We need a new main spindle for our CNC woodworking centres: a motor spindle with a C axis, meaning a powered ring round the nose that aims angle heads. Furniture shops mill, drill and saw on one machine, and today they turn the heads by hand. Count on 300 a year, at about 6,500 euros each to build. We're a precision machine shop. We can't put more than 20,000 euros into any one tool, and one fitter builds each spindle.

It takes HSK-F63 tools and changes them automatically. I want at least 10 kW and 10,000 rpm, 1,500 N of side load at the nose face, and 9 kN of pull on the tool, which must stay held if the air fails. The control has to know whether a tool is clamped, missing, badly seated or released. The ring must turn without end, hold 50 N m and point within 0.25 degrees. Our heads need a 14 mm radial slot in it, plus two 5 mm support holes on a 52.5 mm radius, 130 degrees either side of the slot.

It bolts nose down to our slide with six M10 bolts, in two columns 132 mm apart and rows 70 mm apart, with the spindle axis 123 mm off the slide's face. Keep it within 350 mm from that face to the back, 240 mm wide, 620 mm tall and 60 kg. The machine supplies 380 V from an inverter that goes to 400 Hz, a servo drive, 24 V, air at 6 bar and 4 l/min of cooling water at 3 bar. Every cable and hose must unplug at the spindle. There's fine dust everywhere, so make it IP55.

**Design reasoning**

Heights count upward from the nose face.

**What the brief comes down to**

I design for 12 kW at 11,900 rpm, which is 12,000 / 1,246 rad/s = 9.6 N m. The tool's side load bends the shaft over its front bearings. Changing a tool pushes several kN through the spindle at standstill. The ring's 50 N m has to come from a drive that fits a 240 mm width.

**1. A four-pole motor in a water jacket**

At 400 Hz, six poles stop at 8,000 rpm, which is too slow. Two poles would put twice the flux through the stator's 10.5 mm back iron. Four poles give 12,000 rpm less slip. The rotor is 69.3 across and 110 long, so 9.6 N m is a shear of about 12 kPa at its surface, modest for a water-cooled motor.

If a tenth of the power becomes heat, 4 l/min warms by about 4 K. The water climbs through four channels, 22 wide and 4 deep, in an aluminium sleeve. The housing's bore steps from 136 to 134, so the lower O-ring passes the water ports untouched. A groove below it drains any leak outside.

**2. A shaft that can grow**

Two 50 x 80 angular contact bearings, back to back, locate the nose. Their speed number is 65 x 11,900 = 774,000, which suits grease. The rear bearing is 236 mm away. With the shaft 40 K warmer, that length grows 0.11 mm, so a fixed rear bearing would be overloaded. It sits in a sliding steel sleeve under 300 N of spring preload. The sleeve's 0.01 mm of play closes once it is 11 K warmer than its hub; both temperatures must be worked out.

At 1,500 N the front pair carries 1,860 N and the rear bearing 360 N. The shaft bends about 0.01 mm at the nose, with stress under 10 MPa.

**3. Springs hold the tool, air only releases it**

A plain pull of 9 kN would need at least three discs in parallel at each step of the spring stack, over 500 mm of springs. Instead, 100 single discs give 3.16 kN with a tool in, and a 15 degree cone spreads six fingers against the holder's 30 degree shoulder. With friction 0.1 the pull is 3.16 / tan 20.7° / tan 35.7° = 11.6 kN. At the same friction, face and taper together carry at least 28 N m, against the motor's 9.6.

A 110 mm piston with a 22 mm upper rod gives 5.47 kN at 6 bar. The return springs take 0.73 kN and the released stack needs 3.67 kN, so 4.9 bar is enough before seal friction. In work the piston's rod stands at least 3 mm clear of the spinning drawbar. The price is that the front bearings carry the release force at standstill.

**4. Turning the ring within 240 mm**

A ring motor round the nose would need no gears, but its magnets and large encoder work against the 6,500 euros. A bare servo on the gear pair would have to hold 50 / 2.24 = 22 N m, far beyond a 92 mm flange. I use a 3 N m servo, a 10 : 1 planetary gearbox and a 41 : 92 gear pair: 67 N m, or 60 after a tenth for losses.

Beside the spindle the servo would make it 284 wide, so it stands behind. At module 2 the centre distance is 133, which leaves 4.5 mm between servo and release cylinder. The ring gear is 188 over its tips; with 1 mm of room and a 10 mm wall the drum becomes 210. The gearbox's plate shifts on its screws to set backlash, and 0.08 mm at the gear is 0.05 degrees.

**5. A light body on the slide**

The housing holds about 3 litres of metal. In iron it would add some 13 kg and break the 60 kg limit. Milled from solid aluminium it would start as a 20 kg block. It is therefore sand-cast in A356, with a pocket behind each M10 bolt.

**6. Dust and signals**

Air from the lid runs past the bearings, not through them, to a labyrinth at the nose. Lip seals close the gear room inside and outside the driver ring.

Three sensors watch the drawbar's nut and switch at 1.5, 4.5 and 10 mm of its 10.5 mm stroke. None on means no tool, one clamped, two badly seated, three released. A fourth confirms that the piston is back. The motor's leads and those of these four sensors end in connectors on the terminal box.

**How each family is made**

- Housing and C-axis case: sand castings, which need only patterns and core boxes. Draft and cores shape them; seats are turned in one holding.
- Shaft, drawbar, cone: turned, drilled, hardened and ground.
- Fingers: turned as a ring, ground, then wire-cut, so all six match.
- Rotor cage: cast through the laminated core in a simple die.
- Gears: turned, hobbed and nitrided.
- Nose parts, cylinder and bearing carriers: turned, with mating seats cut together.
- Terminal box, cover and adapter plate: milled, with round inside corners and no tool to buy.

**Bought**

Bearings, disc springs, lock nuts, seals, servo with encoder, gearbox, sensors, connectors, cable glands, push-in fittings and bellows.

**Order of assembly**

1. Shrink the wound stator into its sleeve, grind the lands and slide it into the housing from above.
2. Balance the rotor on its own sleeve. Fit cap, front bearings and rotor to the shaft.
3. Screw the nose housing on, push the shaft in from the nose and close the cap.
4. Add the sensor ring with its hub, the preload springs and the rear bearing.
5. Fit drawbar, disc springs and nut, then fingers and cone from the nose. Trim the balance.
6. Set the sensors. Add barrel, return springs, piston and lid, drawing the motor's leads through.
7. Fit and wire the terminal box; test earth and insulation.
8. Hang cover, ring gear, bearing and driver ring. Add gearbox, pinion, case and servo; set backlash and zero.

**Check against the brief**

The changes named under pull, tool states and IP55 are still missing from the model below and hold up its release.

- 10 kW and 10,000 rpm: designed for 12 kW at 11,900; to be tested. The A356 cage conducts less well than pure aluminium and costs some slip.
- 9 kN pull: to be tested. It is 11.6 kN at friction 0.1 but 3.16 / tan 23.5° / tan 38.5° = 9.1 at 0.15, so the fingers need weekly grease. Grease gets forgotten, so the disc springs are preloaded for that case: 2.95 kN with a tool in, from a stack 3 mm longer, would leave 8.5. The 9.1 kN only just passes, at a guessed friction, and discs 7.5% weak, as DIN 2093 allows, leave 8.4. Each stack must be measured and shimmed to at least 3.16 kN, and the pull also measured with old grease.
- Held without air: met, by springs.
- Side load: met for the shaft, as 10 MPa is far below hardened steel's several hundred; bearing life has to be worked out, and stiffness with the bearings is to be tested.
- Tool states: met for clamped, missing and released, but missed for bad seating. It shows only from about 0.23 mm off the seat (1.5 mm of drawbar travel x tan 15° x tan 30°); a thinner chip under the face reads as clamped. Air bores in the shaft's face, with a pressure switch, must check the seat after each change; how air enters the standing shaft has to be worked out.
- Ring: endless turning met; 50 N m met with 60; 0.25 degrees to be tested, because the gearbox adds its own play, which may take 0.20 at the ring at most.
- HSK-F63, angle-head and slide interfaces: met, with a 38 mm taper, 14 mm slot, 5 mm holes on 52.5 and bolts 132 x 70.
- Size: met, 318 of 350 deep, 554 of 620 tall and about 222 of 240 wide over the reference sensor's plug. Straight out to the side, that plug would end 146.5 from the spindle axis, beyond the half width of 120. The sensor therefore points 50 degrees off the arm: with 20 mm allowed for an angled plug, it ends at 146.5 x sin 50° + 5 = 117. The encoder's plug points up with 66 mm left, so it must be angled too.
- Mass: met, 53.3 of 60 kg.
- Supplies: met; air needs 4.9 of 6 bar before seal friction, and water runs at only 1.3 m/s in its 8 mm bores. The 4 mm water channels need filtered water.
- Everything unplugs: met. Plugged in from below, the ring's reference sensor would hang its cable past the nose face, where a tool or angle head can catch it. It therefore sits in the drum's side wall, 40 above the nose face, and its angled plug leads the cable upward.
- IP55: to be tested. The plain joints from case to barrel need sealant first.
- One fitter per spindle: not shown; the build has to be timed.
- Cost and the tool limit: not costed; quotes must settle both before release. Sand castings, the geared servo and milled small parts serve them.

design.py (build123d, millimetres) builds the pieces and their assembly, and ends with product, the parts list, where each made piece names the folder of its shop programs. Part 1 of 3:

FILE: design.py
"""Liquid-cooled HSK-F63 motor spindle with C axis. Heights count from the spindle's nose face."""
from math import acos, cos, degrees, pi, radians, sin, tan
from typing import NamedTuple

from build123d import *


UP, DOWN = (0, 0, 1), (0, 0, -1)
EDGE = 0.5  # break on turned edges
PLAY, SNUG, SLIP = 0.04, 0.02, 0.12  # off the shaft: sliding fits, the seats that centre bearings and stator, large seats that only locate
GAP = 0.3  # at a face that must not bear before its neighbour
COARSE = {2: 0.4, 3: 0.5, 4: 0.7, 5: 0.8, 6: 1, 8: 1.25, 10: 1.5}
G18, G14 = (9.73, 0.907), (13.16, 1.337)  # pipe threads G1/8 and G1/4: diameter, pitch


class Turned(NamedTuple):
    """A round body: outlines as (diameter, z) from below, grooves as (floor diameter, from z, to z)."""
    outside: list
    inside: list
    grooves: list = []
    recesses: list = []


class Holes(NamedTuple):
    """Like holes: their mouths and their way in. With a pitch they are tapped; sink is a counterbore (d, depth)."""
    what: str
    at: list
    way: tuple
    d: float
    depth: float
    pitch: float = 0
    sink: tuple = ()
    through: bool = False
    reamed: bool = False
    flat: bool = False


def steps(z, *lengths):
    """The outline of stepped diameters from height z, each given as (diameter, up to z)."""
    points = []
    for d, top in lengths:
        points += [(d, z), (d, top)]
        z = top
    return points


def polar(r, angle, z=0):
    return (r * cos(radians(angle)), r * sin(radians(angle)), z)


def circle_of(r, angles, z):
    return [polar(r, a, z) for a in angles]


def lifted(places, z):
    return [(p[0], p[1], z) for p in places]


def tapped(what, at, way, d, depth, **more):
    return Holes(what, at, way, d, depth, COARSE[d], **more)


# Housing
FOOT_X, HALF_W, BACK_X = 123, 82.5, -81.5  # mounting face, flanks, face toward the servo
FACET_X, FACET_Y = -38, 36
NECK_D, NECK_Z, BODY_Z, HOUSING_TOP = 156, 86, 116, 306
JACKET_D, LOWER_JACKET_D, NECK_BORE, JACKET_Z, JACKET_STEP_Z = 136, 134, 110, 114, 139  # stepped, so that the lower seal passes the water ports untouched
POCKET_Z, POCKET_H, POCKET_R = (140, 210, 280), 36, 7
POCKET_X, POCKET_SLOPE_X, POCKET_END_X, POCKET_FLOOR = 21, 62, 98, 50
SEAT_D, SEAT_X, SEAT_SPREAD, SEAT_FLOOR = 20, 89.5, 6, 48.5  # twin spot faces behind the bolt heads
BOLT_Y, BOLT_FLAT = 66, 17  # six M10 bolts to the machine's slide, and the flat under each head
RELIEF_W, RELIEF_X = 48, 105  # channel in the mounting face
WATER_X, WATER_Y, WATER_D = 106, 40, 8
DRAFT, CAST_R = 2, 2.5

# Motor and water jacket
CORE_Z, CORE_TOP, STATOR_D, STATOR_BORE, ROTOR_D = 140, 250, 120, 70, 69.3
STATOR_SHRINK, ROTOR_SHRINK = 0.09, 0.04
SLOTS, SLOT_R, SLOT_END_R, TOOTH_W, SLOT_MOUTH = 24, 36.5, 49.5, 4.6, 2.2
HEAD_H, HEAD_D = 24, 110
BARS, BAR, BAR_R, END_RING_H, END_RING_D, END_RING_BORE = 22, (6, 4.4), 30.75, 10, 67, 54
ROTOR_BORE, ROTOR_LANDS, LAND_H, ROTOR_TOP = 50, (46, 45), 20, 274  # stepped fit: oil pumped between the lands pushes the rotor off for a bearing change
BALANCE_D, BALANCE_Z, BALANCE_H = 68, (115, ROTOR_TOP - 12), 12  # the rotor's two balancing planes
SLEEVE_TOP, CHANNEL_D, CHANNEL_W, CHANNEL_Z = 296, 128, 22, (153, 181, 209, 237)
JACKET_SEALS, WEEP_Z, PIN_AT = [(LOWER_JACKET_D - 5, 130), (JACKET_D - 5, 262)], 122.5, (-64, 0, SLEEVE_TOP)
RIB_GAPS = [(side, (a + b) / 2) for side, a, b in zip((-1, 1, -1), CHANNEL_Z, CHANNEL_Z[1:])]
WATER_WAYS = [(WATER_Y, CHANNEL_Z[0]), (-WATER_Y, CHANNEL_Z[-1])]  # in, out

# Shaft with its HSK-F63 socket (DIN 69893-6: taper 1:9.98, 37.998 at 5 behind the face, which grips the shank's 38.009)
GAUGE_D, GAUGE_Z, TAPER, TAPER_TOP = 37.998, 5, 9.98, 26
FACE_D, NOSE_D, NOSE_H = 64, 72, 19
FRONT, REAR, RING_BEARING = (50, 80, 16, 8.7, 19), (40, 68, 15, 8.1, 17), (100, 116, 8, 4, 48)  # bore, outside, width, ball, balls
FRONT_Z, SPACER_H, REAR_Z, SHAFT_TOP = 30, 20, 285, 318
SPACER_Z = FRONT_Z + FRONT[2]
FRONT_TOP, REAR_TOP = SPACER_Z + SPACER_H + FRONT[2], REAR_Z + REAR[2]
COLLAR_D, FRONT_THREAD_TOP, SHOULDER_D, NUT_H = 58, 98, 74, 14
SOCKET_TOP, GRIPPER_BORE, HEEL_D, HEEL_Z, HEEL_TOP = 33, 28, 33.4, 48, 54.6
WEB_MOUTH, STACK_BORE, GUIDE_D, GUIDE_Z = 18, 32, 32.2, 290  # a web in the bore stops the drawbar and seats the disc springs

# Tool clamp
STROKE, RESERVE, FINGERS, FINGER_SLIT, FOLD = 10.5, 3, 6, 3.6, 4.9  # a clamped tool holds the drawbar RESERVE off its stop
CONE_D, CONE_SLOT, CONE_TURN, CONE_TOP = 20, (4, 2), 30, 58
WEDGE = [(CONE_D, 7), (16.5, 13.5), (11.5, 17.8)]  # 15 degrees a side to clamp, 30 to spread the fingers
FINGER_WEDGE, HOOK = [(20.2, 7), (17.6, 11.5)], [(30.8, 14), (25.6, 15.5)]  # clamped, they lie on the wedge and on the shank's 30 degree shoulder
FINGER_D, FINGER_TAIL_W, FINGER_TOP, BACKING_D = 27.4, 6, 59, 16.8  # the cone's collar backs the heels
GARTER_Z, GARTER_WIRE, RIB_D = 29.5, 2, 29  # the garter lies between two ribs
BAR_Z, STOP_Z, DRAWBAR_D, TAIL_Z, DRAWBAR_TOP, AIR_D = 38, 75, 16.2, 310, 353, 4
HEXAGON, HEXAGON_Z, HEXAGON_TOP = 12, 60, 71  # holds the drawbar from the nose while its nut is wound down
STACK_Z, STACK_TOP, DISCS, DISC = 97, 303, 100, (31.5, 16.3, 1.75)  # DIN 2093 A 31.5
TARGET_D, TARGET_Z, TARGET_TOP, SENSOR_GAP = 48, 339.5, 351, 0.5  # each sensor comes on as the lower edge reaches its middle, and stays on
TOOTH_Z, TOOTH_TOP = 55, 60.5  # of the castellated retainer
# Nose
CAP_Z, NOSE_Z, CAP_D, NOSE_TOP = 16, 26, 98, 100
FLANGE_D, FLANGE_Z, REGISTER_D = 186, 80, 152
RING_BEARING_Z, RING_NUT_Z, RING_NUT_D, INNER_LAND_D, OUTER_LAND_D = 36, 28, 109, 105, 111
RING_BEARING_TOP = RING_BEARING_Z + RING_BEARING[2]
LABYRINTH_Z, INNER_SEAL, INNER_SEAL_Z = 21, (CAP_D, 110, 7), 16.5  # shaft seal: shaft, bore, width

# Sensor ring, release cylinder and lid
BARREL_D, RING_TOP, BARREL_TOP, LID_TOP, LID_FLAT_X = 165, 355, 427, 442, -77
SCREW_R, NOTCH_W, RING_NOTCH_Z, LID_NOTCH_Z = 76.5, 10.5, 347, 435
RING_ANGLES, LID_ANGLES, TIE_ANGLES = range(30, 360, 60), (30, 90, 135, 217.5, 270, 330), (60, 120, 232.5, 300)
WINDOW_D, WINDOW_FLOOR_R = 24, 60
WINDOWS = [(285, TARGET_Z - RESERVE / 2), (249, TARGET_Z - 1.5 * RESERVE), (105, TARGET_Z - STROKE + 0.5)]  # angle, height: not empty, not seated, released
CHAMBER_D, CHAMBER_Z, HUB_Z, REAR_SLEEVE_D, SPIGOT_D = 100, 304, 281, 76, 138
HUB_D, HUB_BORE, HUB_TOP, HUB_SHRINK, FLOAT = 97, 93, 314, 0.1, 0.01  # the rear bearing's sleeve floats in a steel hub, whose bore is sized last, after shrinking
KEY_NOTCH_W, KEY_NOTCH_Z, REAR_PIN_AT = 8, 303, (-42.5, 0, CHAMBER_Z)
SPRING_R, SPRING_D, SPRING_WIRE, SPRING_Z, SPRING_H, SPRING_FREE = 43, 6, 1, 288, 18, 23
RETURN_R, RETURN_D, RETURN_WIRE, RETURN_SEAT_Z, RETURN_H, RETURN_FREE = 38, 16, 1.7, 368, 43, 64  # the piston's springs
CYLINDER_D, FLOOR_Z, PISTON_Z, PISTON_TOP, ROD_GAP = 110, 382.5, 396, 418, 3
ROD_D, UPPER_ROD_D, ROD_END_D, ROD_TOP = 30, 22, 18, 491
PISTON_SEAL_Z, LID_SEAL_Z, ROD_SEAL_Z, UPPER_SEAL_Z = 407, 422.5, 373, 428
BOSS_D, BOSS_TOP, BELLOWS_D, BELLOWS_Z, FOLDS_Z = 44, 462, 62, 458, (467, 475, 483)
RETURN_ANGLE = 105
UNCLAMP_AT, CLAMP_AT, PURGE_AT = (-13, -45, LID_TOP), polar(74, RETURN_ANGLE, LID_TOP), (-34, -32, LID_TOP)
PURGE_DOWN, PURGE_Z, RETURN_Z = (-55, PURGE_AT[1], BARREL_TOP), 432, 386
DUCT_ANGLE, DUCT_R, NOSE_DUCT_R, DUCT_D, THROTTLE_D = 200, 74, 44, 3, 2.5  # the sealing air's way past the bearings to the labyrinth
NOSE_CROSS_Z, CAP_CROSS_Z = 83, 22
DUCT_SEAL, PORT_SEAL, LEAD_SEAL, FACE_CORD, FACE_GROOVE = 4, 7.5, 11.5, 1.5, 1.2  # bores of the O-rings between faces
LEAD_X, RING_LEAD_X, LEAD_D, GROMMET_D, LEAD_SLOT_Z = 65, 56.5, 11, 14, 330  # way of the motor's leads, which fill a third of it
BLOCK, BLOCK_X, BLOCK_SENSOR_Z = (12, 26, 15), -29, 450
ROD_STEP_Z = BLOCK_SENSOR_Z + ROD_GAP / 2  # the piston's sensor drops out halfway to the drawbar

# Terminal box
BOX_X, BOX, BOX_R, BOX_TOP, BOX_LID_TOP = 67, (64, 150), 5, 472, 479
BOX_WALL, BOX_FLOOR, BOX_END, BOX_RIM, GASKET_Z, GASKET_T = 5, 445, 10, 1.5, 471, 1.5  # the foam is squeezed by a third
BOX_CORNERS = [(BOX_X + i * 26, j * 69) for i in (-1, 1) for j in (-1, 1)]
FLOOR_GASKET, FLOOR_GASKET_X, FLANGE_GASKET_T, FLANGE_GAP = (40, 50), 58.5, 1, 0.8
LEDGE_W, LEDGE_Z, LUG_T, LUG_L, LUG_D = 14, 458, 0.8, 14.5, 4.5
EARTH_AT = [(x, 58, LEDGE_Z) for x in (48, 60, 72)]  # a screw on the bare ledge for each earth lead: box lid, stator, connector
POWER, SIGNAL = (44, 35, 38, 24, 30), (26, 20, 17.5, 14, 14)  # flange, hole pitch, shell, height, cut-out
POWER_AT, SIGNAL_AT = (75.5, -39, BOX_LID_TOP), [(82, 8, BOX_LID_TOP), (82, 44, BOX_LID_TOP)]
GLAND_Z = 456
GLANDS = [(BOX_X - BOX[0] / 2, y, GLAND_Z) for y in (-54, -33.5)]
TYPE_PLATE, TYPE_PLATE_AT, TYPE_PLATE_PITCH = (29, 62, 0.5), (52, 30, BOX_LID_TOP), 56

# Wiring
SENSOR_R, SENSOR_L, PISTON_SENSOR_X, PISTON_SENSOR_L = TARGET_D / 2 + SENSOR_GAP, 54, -UPPER_ROD_D / 2 - SENSOR_GAP, 38
PIGTAIL_D, CABLE_D = 2.5, 3  # a sensor's own lead, and the cable that takes it on to the box
PLUG_D, PLUG_L, PLUG_NOSE_D, PLUG_NOSE_L = 9, 28, 6.5, 7  # each half of their M8 pair, IEC 61076-2-104
GLAND_L, GLAND_BORE, GLAND_SEAL, GLAND_PITCH = 17.5, 8, (9, 8), 3.8  # the seal has a hole for each cable
MOUNT_SQ, MOUNT_T, BRIDGE_SQ, BRIDGE_H, BRIDGE_T, TIE_W, TIE_T = 19, 1.2, 7, 4, 1.3, 2.5, 1
PAIR_D, BUNDLE_D = 4.3, 7.4  # two sensor leads and the four power wires, as their ties close round them
CLIP_H, CLIP_PITCH = 4, 4  # of the cables in the clip
CUP_H, CUP_Z, GROMMET_BORE, GROMMET_TOP = 4, 468, 8.5, BOX_FLOOR + 1.5  # the connectors' solder cups; the grommet grips the sleeved leads
SWITCH_AT, SWITCH_D, SWITCH_H = polar(46, 35, CORE_TOP + HEAD_H), 8, 4

# C axis
MODULE, GEAR_TEETH, PINION_TEETH, BACKLASH, GEAR_Z, GEAR_TOP = 2, 92, 41, 0.08, 46, 62
SERVO_X = -MODULE * (GEAR_TEETH + PINION_TEETH) / 2
DRUM_D, CASE_Z, CASE_TOP, ARM_X, ARM_W, ARM_R = 210, 25.5, 76, -193.5, 118, 9
RING_Z, SKIRT_D, SKIRT_BORE, LOBE_D, LOBE_W = 1, 150, 131, 172, 50
ROOM_D, ROOM_W, ROOM_Z, COVER_Z = 190, 98, 32, 70
COVER_INSET, PAD_TOP, PINION_HOLE = 1.5, 87, 50  # the hole passes only the pinion's hub
DRIVER_D, DRIVER_BORE, DRIVER_FLANGE_D, DRIVER_FLANGE_Z = 130, 75, 150, 39
DUST_SEAL, DUST_SEAL_Z = (DRIVER_D, 145, 7), 25  # shaft seal: shaft, bore, width
DRIVER_TURN, SLOT_W, SLOT_END, SLOT_DEPTH, BUSH_D, BUSH_H, BUSH_R, BUSH_ANGLES = -15, 14, 63, 10, 20, 10, 52.5, (130, 230)
FLOOR_PLUG_R, SPOT_D, SKIM_X, SKIM = 84, 16, -27, 1.5  # under the drum: plugs, their spot faces, and the milled face toward the arm
HOME_ANGLE, HOME_Z, FLAG_R = 230, 40, 82  # reference sensor in the drum's side wall, turned toward the arm to keep its plug within the width
HOME_FACE_R, HOME_SEAT_R = FLAG_R + 7.5, DRUM_D / 2 - 2.5  # its face, 1 off the flag screw's head, and the seat of its lock nut
PLATE_X, PLATE_W, PLATE_TOP, PLATE_SCREW_X, PLATE_SCREW_Y = (-195, -83), 119, 104, (-181, -91), 49
OUTPUT_D, OUTPUT_Z, OUTPUT_TOP, OUTPUT_SPIGOT, OUTPUT_CIRCLE, KEY = 22, 46, 82, 70, 85, (6, 28)  # keyed shaft 22
RECESS_D, RECESS_Z = OUTPUT_SPIGOT + 2, PAD_TOP - 1  # in the cover's pad, so that the gearbox seats on its flange and not on its spigot
GEARBOX_SQ, GEARBOX_D, FLANGE_T, ADAPTER_Z, SERVO_Z, RATIO = 77, 74, 7, 209, 232, 10
SERVO_SQ, SERVO_RIB, SERVO_SPIGOT, SERVO_CIRCLE, SERVO_SHAFT, SERVO_SEAMS, SERVO_TOP = 92, 57, 80, 100, 14, (426, 461), 486
ELBOW_X, ELBOW_Y, ELBOW_Z, ENCODER_D, ENCODER_H = 14, -65, 439, 58, 43
CORNERS = range(45, 360, 90)
KEYWAY_R = OUTPUT_D / 2 + 2.8
KEY_SEAT = Plane((3.5 - OUTPUT_D / 2, 0, (OUTPUT_Z + OUTPUT_TOP) / 2), x_dir=UP, z_dir=(-1, 0, 0))
CLAMP_X, CLAMP_Z = -13, 219  # the gearbox's clamp screw and the plug over it


def round_servo(circle, z):
    return [(SERVO_X + x, y, z) for x, y, _ in circle_of(circle / 2, CORNERS, z)]


def square_of(pitch, centre, z):
    return [(centre[0] + i * pitch / 2, centre[1] + j * pitch / 2, z) for i in (-1, 1) for j in (-1, 1)]


def seal_groove(floor, z, cord):
    return (floor, z - 0.65 * cord, z + 0.65 * cord)


def face_seal(bore):
    """The counterbore for an O-ring between two faces."""
    return (bore + 2 * FACE_CORD, FACE_GROOVE)


def duct(z, r=DUCT_R):
    return polar(r, DUCT_ANGLE, z)


def taper_d(z):
    return GAUGE_D - (z - GAUGE_Z) / TAPER


# Where the screws' heads bear
CAP_SCREWS = circle_of(44, range(0, 360, 45), CAP_Z + 4.5)
NOSE_SCREWS = circle_of(67, range(0, 360, 60), CASE_TOP)
FLANGE_SCREWS = circle_of(86, CORNERS, NECK_Z)
COVER_SCREWS = circle_of(99.5, range(-135, 180, 45), FLANGE_Z)
ARM_SCREWS, PAD_SCREWS = ([(x, s * PLATE_SCREW_Y, PLATE_TOP) for s in (-1, 1)] for x in PLATE_SCREW_X)
GEARBOX_SCREWS = round_servo(OUTPUT_CIRCLE, PLATE_TOP + FLANGE_T)
SERVO_SCREWS = round_servo(SERVO_CIRCLE, SERVO_Z + FLANGE_T)
GEAR_SCREWS = circle_of(70.5, range(0, 360, 60), DRIVER_FLANGE_Z)
FLAG_SCREW = polar(FLAG_R, HOME_ANGLE, GEAR_Z)
RING_SCREWS = circle_of(SCREW_R, RING_ANGLES, RING_NOTCH_Z)
LID_SCREWS, TIE_SCREWS = circle_of(SCREW_R, LID_ANGLES, LID_NOTCH_Z), circle_of(SCREW_R, TIE_ANGLES, LID_NOTCH_Z)
BLOCK_SCREWS = [(BLOCK_X, y, LID_TOP + 10) for y in (-8, 8)]
BOX_SCREWS = [(x, s * y, BOX_FLOOR) for x, y in ((47, 18), (71, 16)) for s in (-1, 1)]
BOX_LID_SCREWS = lifted(BOX_CORNERS, BOX_LID_TOP - 3)
SOCKET_SCREWS = [p for size, at in [(POWER, POWER_AT), (SIGNAL, SIGNAL_AT[0]), (SIGNAL, SIGNAL_AT[1])] for p in square_of(size[1], at, BOX_LID_TOP + FLANGE_GAP + 2)]
TYPE_SCREWS = [(TYPE_PLATE_AT[0], TYPE_PLATE_AT[1] + s * TYPE_PLATE_PITCH / 2, BOX_LID_TOP + TYPE_PLATE[2]) for s in (-1, 1)]
FOOT_SCREW = (116, -32, BODY_Z)
DRUM_PLUGS, GREASE_PLUG = circle_of(FLOOR_PLUG_R, (225, 315), CASE_Z + SKIM), (0, -DRUM_D / 2, 43)
WATER_PLUGS = [(FOOT_X, y, z) for y, z in WATER_WAYS]
SPRINGS = circle_of(SPRING_R, range(30, 360, 60), SPRING_Z)
RETURN_SPRINGS = circle_of(RETURN_R, [22.5 + 45 * k for k in range(8)], RETURN_SEAT_Z)
INWARD = polar(-1, DUCT_ANGLE)
BUSHES = circle_of(BUSH_R, BUSH_ANGLES, RING_Z)

# Turned bodies
HOUSING_BORE = Turned(steps(NECK_Z, (NECK_D, HOUSING_TOP)), steps(NECK_Z, (NECK_BORE, JACKET_Z), (LOWER_JACKET_D, JACKET_STEP_Z - 4))
                      + steps(JACKET_STEP_Z - 0.5, (JACKET_D, HOUSING_TOP - 2)) + [(JACKET_D + 1.4, HOUSING_TOP)])
WEB = [(WEB_MOUTH, STOP_Z), (DRAWBAR_D, STOP_Z + 0.3), (DRAWBAR_D, STACK_Z - 0.3), (WEB_MOUTH, STACK_Z)]
SHAFT = Turned([(FACE_D, 0)] + steps(4, (NOSE_D, NOSE_H), (COLLAR_D, FRONT_Z), (FRONT[0], FRONT_THREAD_TOP), (ROTOR_LANDS[0], FRONT_THREAD_TOP + LAND_H), (ROTOR_LANDS[1], ROTOR_TOP))
               + steps(ROTOR_TOP + 1, (ROTOR_LANDS[1] - 0.4, REAR_Z), (REAR[0], SHAFT_TOP)),
               [(taper_d(0), 0), (taper_d(TAPER_TOP), TAPER_TOP), (taper_d(TAPER_TOP), SOCKET_TOP)] + steps(SOCKET_TOP, (GRIPPER_BORE, STOP_Z)) + WEB
               + steps(STACK_Z, (STACK_BORE, GUIDE_Z), (GUIDE_D, SHAFT_TOP)),
               [(FRONT[0] - 2.4, FRONT_TOP - 1, FRONT_TOP + 3), (REAR[0] - 2.4, REAR_TOP - 1, REAR_TOP + 3)], [(HEEL_D, HEEL_Z, HEEL_TOP)])
ROTOR_SLEEVE = Turned(steps(FRONT_THREAD_TOP, (END_RING_BORE - 1, BALANCE_Z[0]), (BALANCE_D, BALANCE_Z[0] + BALANCE_H), (END_RING_BORE - 1, CORE_Z), (ROTOR_BORE, ROTOR_TOP)),
                      steps(FRONT_THREAD_TOP, (ROTOR_LANDS[0] - ROTOR_SHRINK, BALANCE_Z[0] + BALANCE_H)) + steps(BALANCE_Z[0] + BALANCE_H + 1, (ROTOR_LANDS[1] + 0.4, ROTOR_TOP - LAND_H - 1))
                      + steps(ROTOR_TOP - LAND_H, (ROTOR_LANDS[1] - ROTOR_SHRINK, ROTOR_TOP)))
BALANCE_RING = Turned(steps(BALANCE_Z[1], (BALANCE_D, ROTOR_TOP)), steps(BALANCE_Z[1], (ROTOR_BORE - ROTOR_SHRINK, ROTOR_TOP)))
RIBS = [(d, GARTER_Z + s * z) for s in (-1, 1) for d, z in [(FINGER_D, 0.8), (RIB_D, 1.6), (RIB_D, 2.1)][::s]]
HEEL = [(FINGER_D, HEEL_Z), (HEEL_D - 0.4, HEEL_Z), (HEEL_D - 1.4, HEEL_TOP - 0.3)]
FINGER = Turned([(26.5, 7), (HOOK[0][0], 10), *HOOK, (HOOK[1][0], 25.5), *RIBS, (FINGER_D, GARTER_Z + 2.9), *HEEL, *steps(HEEL[2][1], (HOOK[1][0], FINGER_TOP))],
                [*FINGER_WEDGE, (CONE_D, 16), (CONE_D, 42), *steps(46, (BACKING_D + 0.6, FINGER_TOP))])
CONE = Turned([(CONE_D, 0), *WEDGE, (WEDGE[2][0], 27), *steps(30, (14.5, 49.5)), *steps(52, (BACKING_D, CONE_TOP))], steps(0, (8, 8), (6, 27), (9, 30), (10, CONE_TOP)))
DRAWBAR = Turned(steps(BAR_Z, (10, HEXAGON_Z), (14, HEXAGON_TOP), (21, STOP_Z), (DRAWBAR_D - PLAY, TAIL_Z), (14, DRAWBAR_TOP)), steps(BAR_Z, (AIR_D, DRAWBAR_TOP)),
                 [(8.4, CONE_TOP, HEXAGON_Z), (11.6, TAIL_Z, TAIL_Z + 4)])
RETAINER = Turned(steps(TOOTH_Z, (GRIPPER_BORE + 0.03, STOP_Z)), steps(TOOTH_Z, (22, STOP_Z)))
TARGET = Turned(steps(STACK_TOP, (GUIDE_D - PLAY, TARGET_Z), (TARGET_D, TARGET_TOP)), steps(STACK_TOP, (DRAWBAR_D, TAIL_Z), (14, TAIL_Z + 22), (16, TARGET_TOP)))
INNER_SPACER = Turned(steps(0, (COLLAR_D, SPACER_H)), steps(0, (FRONT[0] + 0.1, SPACER_H)))
OUTER_SPACER = Turned(steps(0, (FRONT[1] - 0.1, SPACER_H)), steps(0, (SHOULDER_D - 2, SPACER_H)))
CAP = Turned(steps(CAP_Z, (CAP_D, NOSE_Z - GAP), (FRONT[1] - PLAY, FRONT_Z)),
             steps(CAP_Z, (NOSE_D + 1, NOSE_H + 0.5), (COLLAR_D + 0.8, FRONT_Z - 1.5), (SHOULDER_D - 1, FRONT_Z)), [], [(COLLAR_D + 6, LABYRINTH_Z, LABYRINTH_Z + 3)])
NOSE = Turned(steps(NOSE_Z, (RING_BEARING[0], RING_BEARING_TOP), (INNER_LAND_D, CASE_TOP), (REGISTER_D - SLIP, FLANGE_Z), (FLANGE_D, NECK_Z), (NECK_BORE - SNUG, NOSE_TOP)),
              steps(NOSE_Z, (FRONT[1], FRONT_TOP), (SHOULDER_D, NOSE_TOP)), [(RING_BEARING[0] - 2.4, RING_BEARING_Z - 2.5, RING_BEARING_Z + 1)])
RING_NUT = Turned(steps(RING_NUT_Z, (RING_NUT_D, RING_BEARING_Z - 1.5), (INNER_LAND_D, RING_BEARING_Z)), steps(RING_NUT_Z, (RING_BEARING[0], RING_BEARING_Z)))
SLEEVE = Turned(steps(JACKET_Z, (LOWER_JACKET_D - SNUG, JACKET_STEP_Z), (JACKET_D - SNUG, SLEEVE_TOP)),
                steps(JACKET_Z, (STATOR_D - 4, CORE_Z), (STATOR_D, CORE_TOP)) + steps(CORE_TOP + 2, (STATOR_D + 0.4, SLEEVE_TOP)),
                [(CHANNEL_D, z - CHANNEL_W / 2, z + CHANNEL_W / 2) for z in CHANNEL_Z] + [seal_groove(d, z, 3) for d, z in JACKET_SEALS] + [(LOWER_JACKET_D - 4, WEEP_Z - 2, WEEP_Z + 2)])
REAR_SLEEVE = Turned(steps(HUB_Z, (REAR_SLEEVE_D - FLOAT, SPRING_Z + SPRING_H), (HUB_BORE - 0.6, SPRING_Z + SPRING_H + 5)), steps(HUB_Z, (61, REAR_Z), (REAR[1], SPRING_Z + SPRING_H + 5)))
HUB = Turned(steps(HUB_Z, (HUB_D - 0.3, SLEEVE_TOP - 1)) + steps(SLEEVE_TOP, (HUB_D + HUB_SHRINK, HUB_TOP), (CHAMBER_D - 0.4, HUB_TOP + 3)),
             steps(HUB_Z, (REAR_SLEEVE_D, CHAMBER_Z), (HUB_BORE, HUB_TOP + 3)))
SENSOR_RING = Turned(steps(SLEEVE_TOP + GAP, (JACKET_D - SNUG, HOUSING_TOP), (BARREL_D, RING_TOP)), steps(SLEEVE_TOP + GAP, (HUB_D, HUB_TOP), (CHAMBER_D, RING_TOP - 4), (SPIGOT_D, RING_TOP)))
BARREL = Turned(steps(RING_TOP - 2, (SPIGOT_D - SLIP, RING_TOP), (BARREL_D, BARREL_TOP)),
                steps(RING_TOP - 2, (CHAMBER_D, 364), (ROD_D, FLOOR_Z), (CYLINDER_D, BARREL_TOP - 2)) + [(CYLINDER_D + 1.4, BARREL_TOP)], [], [seal_groove(ROD_D + 5.2, ROD_SEAL_Z, 3)])
PISTON = Turned(steps(PISTON_Z, (44, PISTON_Z + 3), (CYLINDER_D - 0.2, PISTON_TOP - 2), (44, PISTON_TOP)), steps(PISTON_Z, (24, PISTON_TOP)), [seal_groove(CYLINDER_D - 6, PISTON_SEAL_Z, 3.5)])
ROD = Turned(steps(DRAWBAR_TOP + ROD_GAP, (ROD_D - PLAY, PISTON_Z), (24, PISTON_TOP - 1), (UPPER_ROD_D - PLAY, ROD_STEP_Z), (ROD_END_D, ROD_TOP)),
             steps(DRAWBAR_TOP + ROD_GAP, (AIR_D, ROD_TOP)), [(21.6, PISTON_Z, PISTON_Z + 4)])
LID = Turned(steps(PISTON_TOP, (CYLINDER_D - SLIP, BARREL_TOP), (BARREL_D, LID_TOP), (BOSS_D, BOSS_TOP)), steps(PISTON_TOP, (UPPER_ROD_D, LID_TOP - 4), (28, BOSS_TOP)),
             [seal_groove(CYLINDER_D - 6, LID_SEAL_Z, 3.5)], [seal_groove(UPPER_ROD_D + 5.2, UPPER_SEAL_Z, 3)])
DRIVER = Turned(steps(RING_Z, (DRIVER_D, DRIVER_FLANGE_Z), (DRIVER_FLANGE_D, GEAR_Z - GAP)),  # the gear's spigot bears on the bearing, not its face on the flange
                steps(RING_Z, (DRIVER_BORE, CAP_Z - 1), (CAP_D + 5, INNER_SEAL_Z), (INNER_SEAL[1], NOSE_Z), (OUTER_LAND_D, RING_BEARING_Z), (RING_BEARING[1], GEAR_Z - GAP)))
CASE_BORE = steps(RING_Z, (SKIRT_BORE, DUST_SEAL_Z), (DUST_SEAL[1], ROOM_Z - 1)) + [(DUST_SEAL[1] + 1, ROOM_Z), *steps(ROOM_Z, (ROOM_D, CASE_TOP))]
BUSH = Turned(steps(0, (BUSH_D + 0.04, BUSH_H)), [(7, 0), (5, 1), (5, BUSH_H)])
GEAR = Turned(steps(RING_BEARING_TOP, (RING_BEARING[1] - SNUG, GEAR_Z), (MODULE * (GEAR_TEETH + 2), GEAR_TOP)), steps(RING_BEARING_TOP, (OUTER_LAND_D, GEAR_TOP - 6), (154, GEAR_TOP)))
PINION = Turned(steps(GEAR_Z - 1, (MODULE * (PINION_TEETH + 2), GEAR_TOP + 1), (40, OUTPUT_TOP)), steps(GEAR_Z - 1, (OUTPUT_D, OUTPUT_TOP)))

# Holes, piece by piece
HOUSING_HOLES = [
    tapped("sensor ring screws", lifted(RING_SCREWS, HOUSING_TOP), DOWN, 5, 12),
    tapped("nose screws", lifted(NOSE_SCREWS, NECK_Z), UP, 6, 17),
    tapped("foot screw", [FOOT_SCREW], UP, 5, 11),
    tapped("side hole", [(116, -HALF_W, 260)], (0, 1, 0), 6, 9),
    Holes("foot bolts", [(FOOT_X, s * BOLT_Y, z) for s in (-1, 1) for z in POCKET_Z], (-1, 0, 0), 11, FOOT_X - POCKET_END_X + 3, through=True),
    *[Holes("water riser", [(WATER_X, y, HOUSING_TOP)], DOWN, WATER_D, HOUSING_TOP - z + 4) for y, z in WATER_WAYS],
    Holes("water ports G1/4", [(WATER_X, y, HOUSING_TOP) for y, _ in WATER_WAYS], DOWN, G14[0], 13, G14[1]),
    Holes("water cross ways", WATER_PLUGS, (-1, 0, 0), WATER_D, 76, through=True),
    Holes("water plugs", WATER_PLUGS, (-1, 0, 0), 10, 11.5, 1),
    Holes("weep hole under the lower seal", [(RELIEF_X, 0, WEEP_Z)], (-1, 0, 0), 4, RELIEF_X - LOWER_JACKET_D / 2 + 1, through=True),
    Holes("sealing air", [duct(HOUSING_TOP)], DOWN, DUCT_D, HOUSING_TOP - NECK_Z, sink=face_seal(DUCT_SEAL), through=True)]
CASE_HOLES = [
    tapped("cover screws", lifted(COVER_SCREWS + ARM_SCREWS, CASE_TOP), DOWN, 5, 15),
    Holes("reference sensor", [polar(DRUM_D / 2, HOME_ANGLE, HOME_Z)], polar(-1, HOME_ANGLE), 8, 13, 1, (SPOT_D, DRUM_D / 2 - HOME_SEAT_R), True),
    tapped("floor plugs", lifted(DRUM_PLUGS, CASE_Z - CAST_R), UP, 8, ROOM_Z - CASE_Z + CAST_R, sink=(SPOT_D - 1, CAST_R + SKIM), through=True),
    tapped("grease hole", [GREASE_PLUG], (0, 1, 0), 6, 13, sink=(13, 2.5), through=True),
    tapped("hood screws", [(ARM_X, y, 60) for y in (-40, 40)], (1, 0, 0), 5, 10)]
COVER_HOLES = [
    Holes("cover screws", COVER_SCREWS, DOWN, 5.5, FLANGE_Z - CASE_TOP, through=True),
    Holes("arm screws", lifted(ARM_SCREWS, PAD_TOP), DOWN, 5.5, PAD_TOP - CASE_TOP, through=True),
    tapped("pad screws", lifted(PAD_SCREWS, PAD_TOP), DOWN, 5, PAD_TOP - CASE_TOP, through=True),
    tapped("flange screws", lifted(FLANGE_SCREWS, FLANGE_Z), DOWN, 6, FLANGE_Z - COVER_Z, through=True)]
PLATE_HOLES = [
    Holes("screws with play to set the backlash", ARM_SCREWS + PAD_SCREWS, DOWN, 6, PLATE_TOP - PAD_TOP, through=True),
    tapped("gearbox screws", lifted(GEARBOX_SCREWS, PLATE_TOP), DOWN, 6, PLATE_TOP - PAD_TOP, through=True)]
SHAFT_HOLES = [Holes("spanner holes", circle_of(26, (135, 315), 0), UP, 5, 6), tapped("front plane for trim screws", circle_of(22.5, range(0, 360, 90), 0), UP, 3, 6)]
TARGET_HOLES = [Holes("spanner holes", circle_of(19.5, (0, 180), TARGET_TOP), DOWN, 5, 6), tapped("rear plane for trim screws", circle_of(19.5, CORNERS, TARGET_TOP), DOWN, 4, 6)]
BALANCE_HOLES = [[tapped("balancing screw", [polar(BALANCE_D / 2, a, z + BALANCE_H / 2)], polar(-1, a), 4, 4.5) for a in range(0, 360, 45)] for z in BALANCE_Z]
OIL_PORTS = [tapped("oil port", [polar(BALANCE_D / 2, a, BALANCE_Z[0] + BALANCE_H / 2)], polar(-1, a), 5, 12, through=True) for a in (22.5, 202.5)]
HUB_HOLES = [Holes("spring pockets", lifted(SPRINGS, CHAMBER_Z), DOWN, SPRING_D + 0.5, CHAMBER_Z - SPRING_Z, flat=True), Holes("torque pin", [REAR_PIN_AT], DOWN, 4, 6, reamed=True)]
REAR_SLEEVE_HOLES = [Holes("torque pin", lifted([REAR_PIN_AT], SPRING_Z + SPRING_H + 5), DOWN, 4.2, 5, through=True)]
CAP_HOLES = [
    Holes("cap screws", lifted(CAP_SCREWS, CAP_Z), UP, 4.5, NOSE_Z - CAP_Z, sink=(8, 4.5), through=True),
    Holes("sealing air", [duct(NOSE_Z - GAP, NOSE_DUCT_R)], DOWN, THROTTLE_D, NOSE_Z - CAP_CROSS_Z, sink=(face_seal(DUCT_SEAL)[0], FACE_GROOVE - GAP)),
    Holes("its way to the labyrinth", [duct(CAP_CROSS_Z, CAP_D / 2)], INWARD, THROTTLE_D, (CAP_D - COLLAR_D) / 2 + 1, through=True),
    tapped("its plug", [duct(CAP_CROSS_Z, CAP_D / 2)], INWARD, 3, 4.5)]
NOSE_HOLES = [
    tapped("cap screws", lifted(CAP_SCREWS, NOSE_Z), UP, 4, 13),
    Holes("nose screws", lifted(NOSE_SCREWS, NECK_Z), DOWN, 6.6, NECK_Z - CASE_TOP, through=True),
    Holes("flange screws", FLANGE_SCREWS, DOWN, 6.6, NECK_Z - FLANGE_Z, through=True),
    Holes("zero mark", [polar(88, 270, NECK_Z)], DOWN, 3, 3),
    Holes("sealing air in", [duct(NECK_Z)], DOWN, DUCT_D, NECK_Z - NOSE_CROSS_Z + 0.5, sink=face_seal(DUCT_SEAL)),
    Holes("its cross way", [duct(NOSE_CROSS_Z, FLANGE_D / 2)], INWARD, THROTTLE_D, FLANGE_D / 2 - NOSE_DUCT_R),
    Holes("its way down beside the bearings", [duct(NOSE_Z, NOSE_DUCT_R)], UP, DUCT_D, NOSE_CROSS_Z - NOSE_Z + 2),
    tapped("its plug", [duct(NOSE_CROSS_Z, FLANGE_D / 2)], INWARD, 3, 4.5)]
RING_NUT_HOLES = [Holes("spanner notches", circle_of(RING_NUT_D / 2 + 0.5, CORNERS, RING_NUT_Z), UP, 5, 4, flat=True)]
SLEEVE_HOLES = [Holes("torque pin", [PIN_AT], DOWN, 4, 6, reamed=True)]
SENSOR_RING_HOLES = [
    Holes("ring screws", RING_SCREWS, DOWN, 5.5, RING_NOTCH_Z - HOUSING_TOP, through=True),
    tapped("tie screws", lifted(TIE_SCREWS, RING_TOP), DOWN, 5, 13),
    Holes("sealing air", [duct(RING_TOP)], DOWN, DUCT_D, RING_TOP - HOUSING_TOP, sink=face_seal(DUCT_SEAL), through=True),
    Holes("motor leads", [(RING_LEAD_X, 0, LEAD_SLOT_Z)], DOWN, LEAD_D, LEAD_SLOT_Z - SLEEVE_TOP, through=True),
    Holes("torque pin", [PIN_AT], UP, 4.1, 7),
    *[Holes("sensor window", [polar(BARREL_D / 2, a, z)], polar(-1, a), 8, (BARREL_D - CHAMBER_D) / 2 + 1, 1, (WINDOW_D, BARREL_D / 2 - WINDOW_FLOOR_R), True) for a, z in WINDOWS]]
SLANT = Vector(duct(RING_TOP)) - Vector(PURGE_DOWN)
BARREL_HOLES = [
    tapped("lid screws", lifted(LID_SCREWS, BARREL_TOP), DOWN, 5, 15),
    Holes("tie screws", lifted(TIE_SCREWS, BARREL_TOP), DOWN, 6.5, BARREL_TOP - RING_TOP, through=True),
    Holes("motor leads", [(LEAD_X, 0, BARREL_TOP)], DOWN, LEAD_D, BARREL_TOP - RING_TOP + 2, sink=face_seal(LEAD_SEAL), through=True),
    Holes("seal of the sealing air", [PURGE_DOWN], DOWN, *face_seal(PORT_SEAL), flat=True),
    Holes("return air", lifted([CLAMP_AT], BARREL_TOP), DOWN, 5, BARREL_TOP - RETURN_Z + 2, sink=face_seal(PORT_SEAL)),
    Holes("spring pockets", lifted(RETURN_SPRINGS, FLOOR_Z), DOWN, RETURN_D + 1, FLOOR_Z - RETURN_SEAT_Z, flat=True),
    Holes("return air cross way", [polar(BARREL_D / 2, RETURN_ANGLE, RETURN_Z)], polar(-1, RETURN_ANGLE), AIR_D, (BARREL_D - CYLINDER_D) / 2 + 1, through=True),
    tapped("its plug", [polar(BARREL_D / 2, RETURN_ANGLE, RETURN_Z)], polar(-1, RETURN_ANGLE), 5, 7),
    Holes("sealing air, slanting outward", [PURGE_DOWN], tuple(SLANT.normalized()), DUCT_D, SLANT.length + 1, through=True)]

PISTON_HOLES = [
    Holes("spanner holes", circle_of(35, (0, 180), PISTON_TOP - 2), DOWN, 6, 6),
    Holes("spring pockets", lifted(RETURN_SPRINGS, PISTON_Z), UP, RETURN_D + 1, RETURN_SEAT_Z + RETURN_H - PISTON_Z, flat=True)]
ROD_HOLES = [Holes("cleaning air G1/8", [(0, 0, ROD_TOP)], DOWN, G18[0], 9, G18[1])]
LID_HOLES = [
    Holes("lid and tie screws", LID_SCREWS + TIE_SCREWS, DOWN, 5.5, LID_NOTCH_Z - BARREL_TOP, through=True),
    Holes("motor leads", [(LEAD_X, 0, LID_TOP)], DOWN, LEAD_D, LID_TOP - BARREL_TOP, through=True),
    Holes("unclamping air", [UNCLAMP_AT], DOWN, 6, LID_TOP - PISTON_TOP, through=True),
    Holes("clamping air", [CLAMP_AT], DOWN, 5, LID_TOP - BARREL_TOP, through=True),
    Holes("air ports G1/8", [UNCLAMP_AT, CLAMP_AT, PURGE_AT], DOWN, G18[0], 8.5, G18[1]),
    tapped("box screws", lifted(BOX_SCREWS, LID_TOP), DOWN, 4, 10),
    tapped("block screws", lifted(BLOCK_SCREWS, LID_TOP), DOWN, 3, 8),
    tapped("clip hole", [(-17, 55, LID_TOP)], DOWN, 4, 6),
    Holes("sealing air down", [PURGE_DOWN], UP, 5, PURGE_Z - BARREL_TOP + 3),
    Holes("sealing air cross way", [(LID_FLAT_X, PURGE_AT[1], PURGE_Z)], (1, 0, 0), AIR_D, PURGE_AT[0] - LID_FLAT_X, sink=(8, 5)),
    tapped("its plug", [(LID_FLAT_X + 5, PURGE_AT[1], PURGE_Z)], (1, 0, 0), 5, 7),
    Holes("piston sensor", [(-BOSS_D / 2, 0, BLOCK_SENSOR_Z)], (1, 0, 0), 5.5, 9, through=True)]
BLOCK_HOLES = [
    Holes("screws", lifted(BLOCK_SCREWS, LID_TOP + BLOCK[2]), DOWN, 3.4, BLOCK[2], sink=(6, 5), through=True),
    Holes("sensor", [(BLOCK_X - BLOCK[0] / 2, 0, BLOCK_SENSOR_Z)], (1, 0, 0), 5, BLOCK[0], 0.5, through=True)]
BOX_HOLES = [
    tapped("lid screws", lifted(BOX_CORNERS, GASKET_Z), DOWN, 4, 10),
    Holes("floor screws", BOX_SCREWS, DOWN, 4.5, BOX_FLOOR - LID_TOP, through=True),
    Holes("grommet of the motor leads", [(LEAD_X, 0, BOX_FLOOR)], DOWN, GROMMET_D, BOX_FLOOR - LID_TOP, through=True),
    tapped("earth terminals", EARTH_AT, DOWN, 5, 10.5),
    Holes("glands", GLANDS, (1, 0, 0), 12, BOX_WALL, 1.5, through=True)]
BOX_LID_HOLES = [
    Holes("lid screws", lifted(BOX_CORNERS, BOX_LID_TOP), DOWN, 4.5, BOX_LID_TOP - BOX_TOP, sink=(8.5, 3), through=True),
    tapped("connector screws", lifted(SOCKET_SCREWS, BOX_LID_TOP), DOWN, 3, BOX_LID_TOP - BOX_TOP, through=True),
    tapped("type plate screws", lifted(TYPE_SCREWS, BOX_LID_TOP), DOWN, 2, BOX_LID_TOP - BOX_TOP, through=True),
    tapped("earth stud, under the type plate", [TYPE_PLATE_AT], DOWN, 4, BOX_LID_TOP - BOX_TOP, through=True),
    Holes("signal connectors", SIGNAL_AT, DOWN, SIGNAL[4], BOX_LID_TOP - BOX_TOP, through=True)]
DRIVER_HOLES = [
    Holes("gear screws", lifted(GEAR_SCREWS, GEAR_Z - GAP), DOWN, 5.5, GEAR_Z - DRIVER_FLANGE_Z, through=True),
    Holes("bush seats", BUSHES, UP, BUSH_D, BUSH_H + EDGE, reamed=True, flat=True)]
GEAR_HOLES = [
    tapped("gear screws", [polar(70.5, a + DRIVER_TURN, GEAR_Z) for a in range(0, 360, 60)], UP, 5, 10, through=True),
    tapped("reference flag", [FLAG_SCREW], UP, 8, GEAR_TOP - GEAR_Z, through=True)]


# Features that several pieces share
def broken(body, inner=False, edge=EDGE):
    """One outline of a turned body as (radius, z), its square outer corners chamfered."""
    line, other = (body.inside, body.outside) if inner else (body.outside, body.inside)
    points = [Vector(d / 2, z) for d, z in [other[0], *line, other[-1]]]
    result = []
    for before, corner, after in zip(points, points[1:], points[2:]):
        a, b = corner - before, after - corner
        if min(a.length, b.length) > (4.1 if inner else 1.9) * edge and a.normalized().cross(b.normalized()).Z * (-1 if inner else 1) > 0.99:
            result += [corner - a.normalized() * edge, corner + b.normalized() * edge]
        else:
            result.append(corner)
    return [(p.X, p.Y) for p in result]


def revolved(body, edge=EDGE):
    with BuildPart() as part:
        with BuildSketch(Plane.XZ):
            Polygon(*broken(body, False, edge), *broken(body, True, edge)[::-1], align=None)
            for d, low, high in body.grooves:
                with Locations((d / 2, low)):
                    Rectangle(10, high - low, align=Align.MIN, mode=Mode.SUBTRACT)
            for d, low, high in body.recesses:
                with Locations((0, low)):
                    Rectangle(d / 2, high - low, align=Align.MIN, mode=Mode.SUBTRACT)
        revolve(axis=Axis.Z)
    return part.part


def drill(table):
    """Cuts a table of holes into the part that is being built; a blind thread has three pitches of core hole under it."""
    for h in table:
        sizes = [(h.d, h.depth)] + [h.sink] * bool(h.sink)
        if h.pitch and not h.through:
            sizes.append((h.d - h.pitch, h.depth + 3 * h.pitch))
        with Locations(*[Plane(p, z_dir=h.way) for p in h.at]):
            for d, depth in sizes:
                Cylinder(d / 2, depth, align=(Align.CENTER, Align.CENTER, Align.MIN), mode=Mode.SUBTRACT)


def disc(d, low, high, mode=Mode.ADD):
    with Locations((0, 0, (low + high) / 2)):
        Cylinder(d / 2, high - low, mode=mode)


def prism(sketch, low, high, mode=Mode.ADD, taper=0):
    extrude(Pos(0, 0, low) * sketch, high - low, dir=UP, taper=taper, mode=mode)


def hexagon(flats):
    with BuildSketch() as outline:
        RegularPolygon(flats / 2, 6, major_radius=False)
    return outline.sketch


def rounded(width, length, r, at=(0, 0)):
    with BuildSketch() as outline:
        with Locations(at[:2]):
            RectangleRounded(width, length, r)
    return outline.sketch


def radial_slots(width, inner_r, outer_r, angles):
    with BuildSketch() as slots:
        for a in angles:
            with Locations(polar((inner_r + outer_r) / 2, a)):
                SlotCenterToCenter(outer_r - inner_r, width, rotation=a)
    return slots.sketch


def cut_teeth(teeth):
    """Cuts involute teeth of 20 degrees into the part that is being built, the first tooth on +x."""
    pitch_r, pressure = MODULE * teeth / 2, radians(20)

    def half_gap(r):
        roll = acos(min(1, pitch_r * cos(pressure) / r))
        return degrees((pi * MODULE + BACKLASH) / 4 / pitch_r - tan(pressure) + pressure + tan(roll) - roll)

    left, right = ([polar(pitch_r + h * MODULE, s * half_gap(pitch_r + h * MODULE), GEAR_Z - 1.5) for h in (-1.25, 0, 1.1)] for s in (1, -1))
    gap = Face(Wire([Edge.make_three_point_arc(*left), Edge.make_line(left[2], right[2]), Edge.make_three_point_arc(*right), Edge.make_line(right[0], left[0])]))
    with PolarLocations(0, teeth, 180 / teeth):
        add(Solid.extrude(gap, (0, 0, GEAR_TOP - GEAR_Z + 3)), mode=Mode.SUBTRACT)


# Housing and motor
def housing_outline(foot_x=FOOT_X, crown=0):
    half = [(foot_x, HALF_W), (FACET_X, HALF_W), (BACK_X, FACET_Y)]
    with BuildSketch() as outline:
        Polygon((foot_x + crown, 0), *half, (BACK_X - 1, 0), *[(x, -y) for x, y in half[::-1]], align=None)
    return outline.sketch


def bolt_pocket():
    """The cast room behind one foot bolt, on the -y flank."""
    with BuildPart() as pocket:
        with BuildSketch(Plane.XZ.offset(HALF_W)):
            with Locations(((POCKET_X + POCKET_END_X) / 2, 0)):
                RectangleRounded(POCKET_END_X - POCKET_X, POCKET_H, POCKET_R)
        extrude(amount=POCKET_FLOOR - HALF_W, taper=DRAFT)
        with BuildSketch(Plane.XY.offset(-POCKET_H)):
            Polygon((POCKET_X - 3, -HALF_W), (FOOT_X, -HALF_W), (FOOT_X, -POCKET_FLOOR), (POCKET_SLOPE_X, -POCKET_FLOOR), align=None)
            fillet(vertices().group_by(Axis.X)[1], 20)
        extrude(amount=2 * POCKET_H, mode=Mode.INTERSECT)
        floor = [f for f in faces() if f.normal_at().Y > 0.5]
        fillet([e for e in edges() if sum(e in f.edges() for f in floor) == 1], CAST_R)
        with Locations((POCKET_SLOPE_X, -HALF_W, 0)):  # rounds its mouth
            Box(FOOT_X - POCKET_X, 1, POCKET_H + 10, align=(Align.CENTER, Align.MAX, Align.CENTER))
        fillet(faces().filter_by(Plane.XZ).sort_by(Axis.Y)[1].inner_wires()[0].edges(), CAST_R - 0.5)
    return pocket.part


def bolt_seat():
    """The twin spot faces in a pocket, and the flat that the bolt's head bears on."""
    with BuildPart() as seat:
        with BuildSketch(Plane.XZ.offset(SEAT_FLOOR)):
            with Locations(*[(SEAT_X, s * SEAT_SPREAD) for s in (-1, 1)]):
                Circle(SEAT_D / 2)
            with Locations((SEAT_X + SEAT_D / 4, 0)):
                SlotCenterToCenter(BOLT_FLAT, SEAT_D / 2, rotation=90)
        extrude(amount=HALF_W - SEAT_FLOOR)
    return seat.part


POCKETS = [Pos(0, 0, z) * Rot(turn, 0, 0) for z in POCKET_Z for turn in (0, 180)]


def make_housing():
    with BuildPart() as housing:
        prism(housing_outline(), BODY_Z, HOUSING_TOP)
        disc(NECK_D, NECK_Z, BODY_Z)
        with BuildSketch(Plane.XZ):
            Polygon((0, NECK_Z), *broken(HOUSING_BORE, inner=True), (0, HOUSING_TOP), align=None)
        revolve(axis=Axis.Z, mode=Mode.SUBTRACT)
        for cutter in (bolt_pocket(), bolt_seat()):
            with Locations(*POCKETS):
                add(cutter, mode=Mode.SUBTRACT)
        with Locations((RELIEF_X, 0, BODY_Z)):
            Box(FOOT_X, RELIEF_W, HOUSING_TOP, align=(Align.MIN, Align.CENTER, Align.MIN), mode=Mode.SUBTRACT)
        drill(HOUSING_HOLES)
    return housing.part


def make_cooling_sleeve():
    with BuildPart() as sleeve:
        add(revolved(SLEEVE))
        with Locations(*[(side * (CHANNEL_D / 2 + 5), 0, z) for side, z in RIB_GAPS]):  # the water crosses the ribs on alternate sides
            Box(10, 60, 10, mode=Mode.SUBTRACT)
        drill(SLEEVE_HOLES)
    return sleeve.part


def stator_slots():
    flank = [(r, r * tan(pi / SLOTS) - TOOTH_W / 2) for r in (SLOT_R, SLOT_END_R)]
    with BuildSketch() as slot:
        Polygon(*[(x, -y) for x, y in flank], *flank[::-1], align=None)
        fillet(slot.vertices().group_by(Axis.X)[-1], 2)
    with BuildSketch() as slots:
        with PolarLocations(0, SLOTS):
            add(slot.sketch)
    return slots.sketch


def make_stator_core(stock=0):
    with BuildPart() as core:
        with BuildSketch(Plane.XY.offset(CORE_Z)):
            Circle((STATOR_D + STATOR_SHRINK) / 2 + stock)
            Circle(STATOR_BORE / 2, mode=Mode.SUBTRACT)
            add(stator_slots(), mode=Mode.SUBTRACT)
            with PolarLocations(STATOR_BORE / 2, SLOTS):
                Rectangle(4, SLOT_MOUTH, mode=Mode.SUBTRACT)
        extrude(amount=CORE_TOP - CORE_Z)
    return core.part


def make_winding():
    """Four poles in delta; wires and slot liners are drawn as one body."""
    with BuildPart() as winding:
        with BuildSketch(Plane.XZ):
            with Locations(*[(HEAD_D / 4 + SLOT_R / 2 - 0.25, z) for z in (CORE_Z - HEAD_H / 2, CORE_TOP + HEAD_H / 2)]):
                Rectangle(HEAD_D / 2 - SLOT_R + 0.5, HEAD_H)
            ends = vertices().group_by(Axis.Y)
            fillet(ends[0] + ends[-1], 5)
        revolve(axis=Axis.Z)
        prism(stator_slots(), CORE_Z, CORE_TOP)
    return winding.part


def make_rotor_core(stock=0):
    with BuildPart() as core:
        with BuildSketch(Plane.XY.offset(CORE_Z)):
            Circle(ROTOR_D / 2 + stock)
            Circle((ROTOR_BORE - ROTOR_SHRINK) / 2 - stock, mode=Mode.SUBTRACT)
            with PolarLocations(BAR_R, BARS):
                SlotOverall(*BAR, mode=Mode.SUBTRACT)
        extrude(amount=CORE_TOP - CORE_Z)
    return core.part


def make_rotor_cage(stock=0):
    """Its rings are turned after casting: stock lies on their rims and faces."""
    with BuildPart() as cage:
        with BuildSketch(Plane.XZ):
            for z, way in ((CORE_TOP, 1), (CORE_Z, -1)):
                lean, end = (END_RING_H + stock) * tan(radians(DRAFT)), z + way * (END_RING_H + stock)
                ring = [(END_RING_BORE / 2, z), (END_RING_D / 2 + stock, z), (END_RING_D / 2 + stock - lean * bool(stock), end), (END_RING_BORE / 2 + lean, end)]
                Polygon(*ring[::way], align=None)
        revolve(axis=Axis.Z)
        with BuildSketch(Plane.XY.offset(CORE_Z)):
            with PolarLocations(BAR_R, BARS):
                SlotOverall(*BAR)
        extrude(amount=CORE_TOP - CORE_Z)
    return cage.part


def drilled(body, table=()):
    with BuildPart() as part:
        add(revolved(body))
        drill(table)
    return part.part


def make_rotor_sleeve():
    return drilled(ROTOR_SLEEVE, BALANCE_HOLES[0] + OIL_PORTS)


def make_balance_ring():
    return drilled(BALANCE_RING, BALANCE_HOLES[1])


# Shaft, bearings and tool clamp
def make_shaft():
    return drilled(SHAFT, SHAFT_HOLES)


def make_inner_spacer():
    return revolved(INNER_SPACER)


def make_outer_spacer():
    return revolved(OUTER_SPACER)


def make_nose_cap():
    return drilled(CAP, CAP_HOLES)


def make_nose_housing():
    return drilled(NOSE, NOSE_HOLES)


def make_rear_sleeve():
    with BuildPart() as sleeve:
        add(revolved(REAR_SLEEVE))
        with Locations((0, 0, KEY_NOTCH_Z)):  # lets the key reach the lock nut's radial screws
            Box(CHAMBER_D, KEY_NOTCH_W, NUT_H, align=(Align.MIN, Align.CENTER, Align.MIN), mode=Mode.SUBTRACT)
        drill(REAR_SLEEVE_HOLES)
    return sleeve.part


def make_rear_hub():
    return drilled(HUB, HUB_HOLES)


def coil(d, wire, length):
    return revolved(Turned(steps(0, (d, length)), steps(0, (d - 2 * wire, length))), 1)


def make_preload_spring():
    return coil(SPRING_D, SPRING_WIRE, SPRING_H)


def make_return_spring():
    return coil(RETURN_D, RETURN_WIRE, RETURN_H)


def sector(slit):
    """What two slits leave of a sixth of a ring, on +x."""
    apex, (x, y, _) = slit / 2 / sin(pi / FINGERS), polar(20, 180 / FINGERS)
    return [(apex, 0), (apex + x, -y), (apex + x, y)]


def make_finger():
    """Its tail has parallel sides, so that it slides out of the retainer toward the axis once the cone is off."""
    with BuildPart() as finger:
        add(revolved(FINGER))
        with BuildSketch():
            Polygon(*sector(FINGER_SLIT), align=None)
        extrude(amount=FINGER_TOP, mode=Mode.INTERSECT)
        with Locations(*[(0, s * (FINGER_TAIL_W / 2 + 5), HEEL[2][1]) for s in (-1, 1)]):
            Box(HEEL_D, 10, 10, align=(Align.MIN, Align.CENTER, Align.MIN), mode=Mode.SUBTRACT)
    return finger.part


def make_retainer():
    with BuildPart() as retainer:
        add(revolved(RETAINER))
        prism(radial_slots(FINGER_TAIL_W + 0.2, 8, GRIPPER_BORE / 2 + 2, range(0, 360, 360 // FINGERS)), TOOTH_Z, TOOTH_TOP, Mode.SUBTRACT)
    return retainer.part


def make_clamp_cone():
    with BuildPart() as cone:
        add(revolved(CONE))
        Box(2 * CONE_D, CONE_SLOT[0], 2 * CONE_SLOT[1], mode=Mode.SUBTRACT)
    return cone.part


def make_drawbar():
    with BuildPart() as drawbar:
        add(revolved(DRAWBAR))
        with BuildSketch(Plane.XY.offset(HEXAGON_Z)):
            Circle(DRAWBAR_D)
            add(hexagon(HEXAGON), mode=Mode.SUBTRACT)
        extrude(amount=HEXAGON_TOP - HEXAGON_Z, mode=Mode.SUBTRACT)
    return drawbar.part
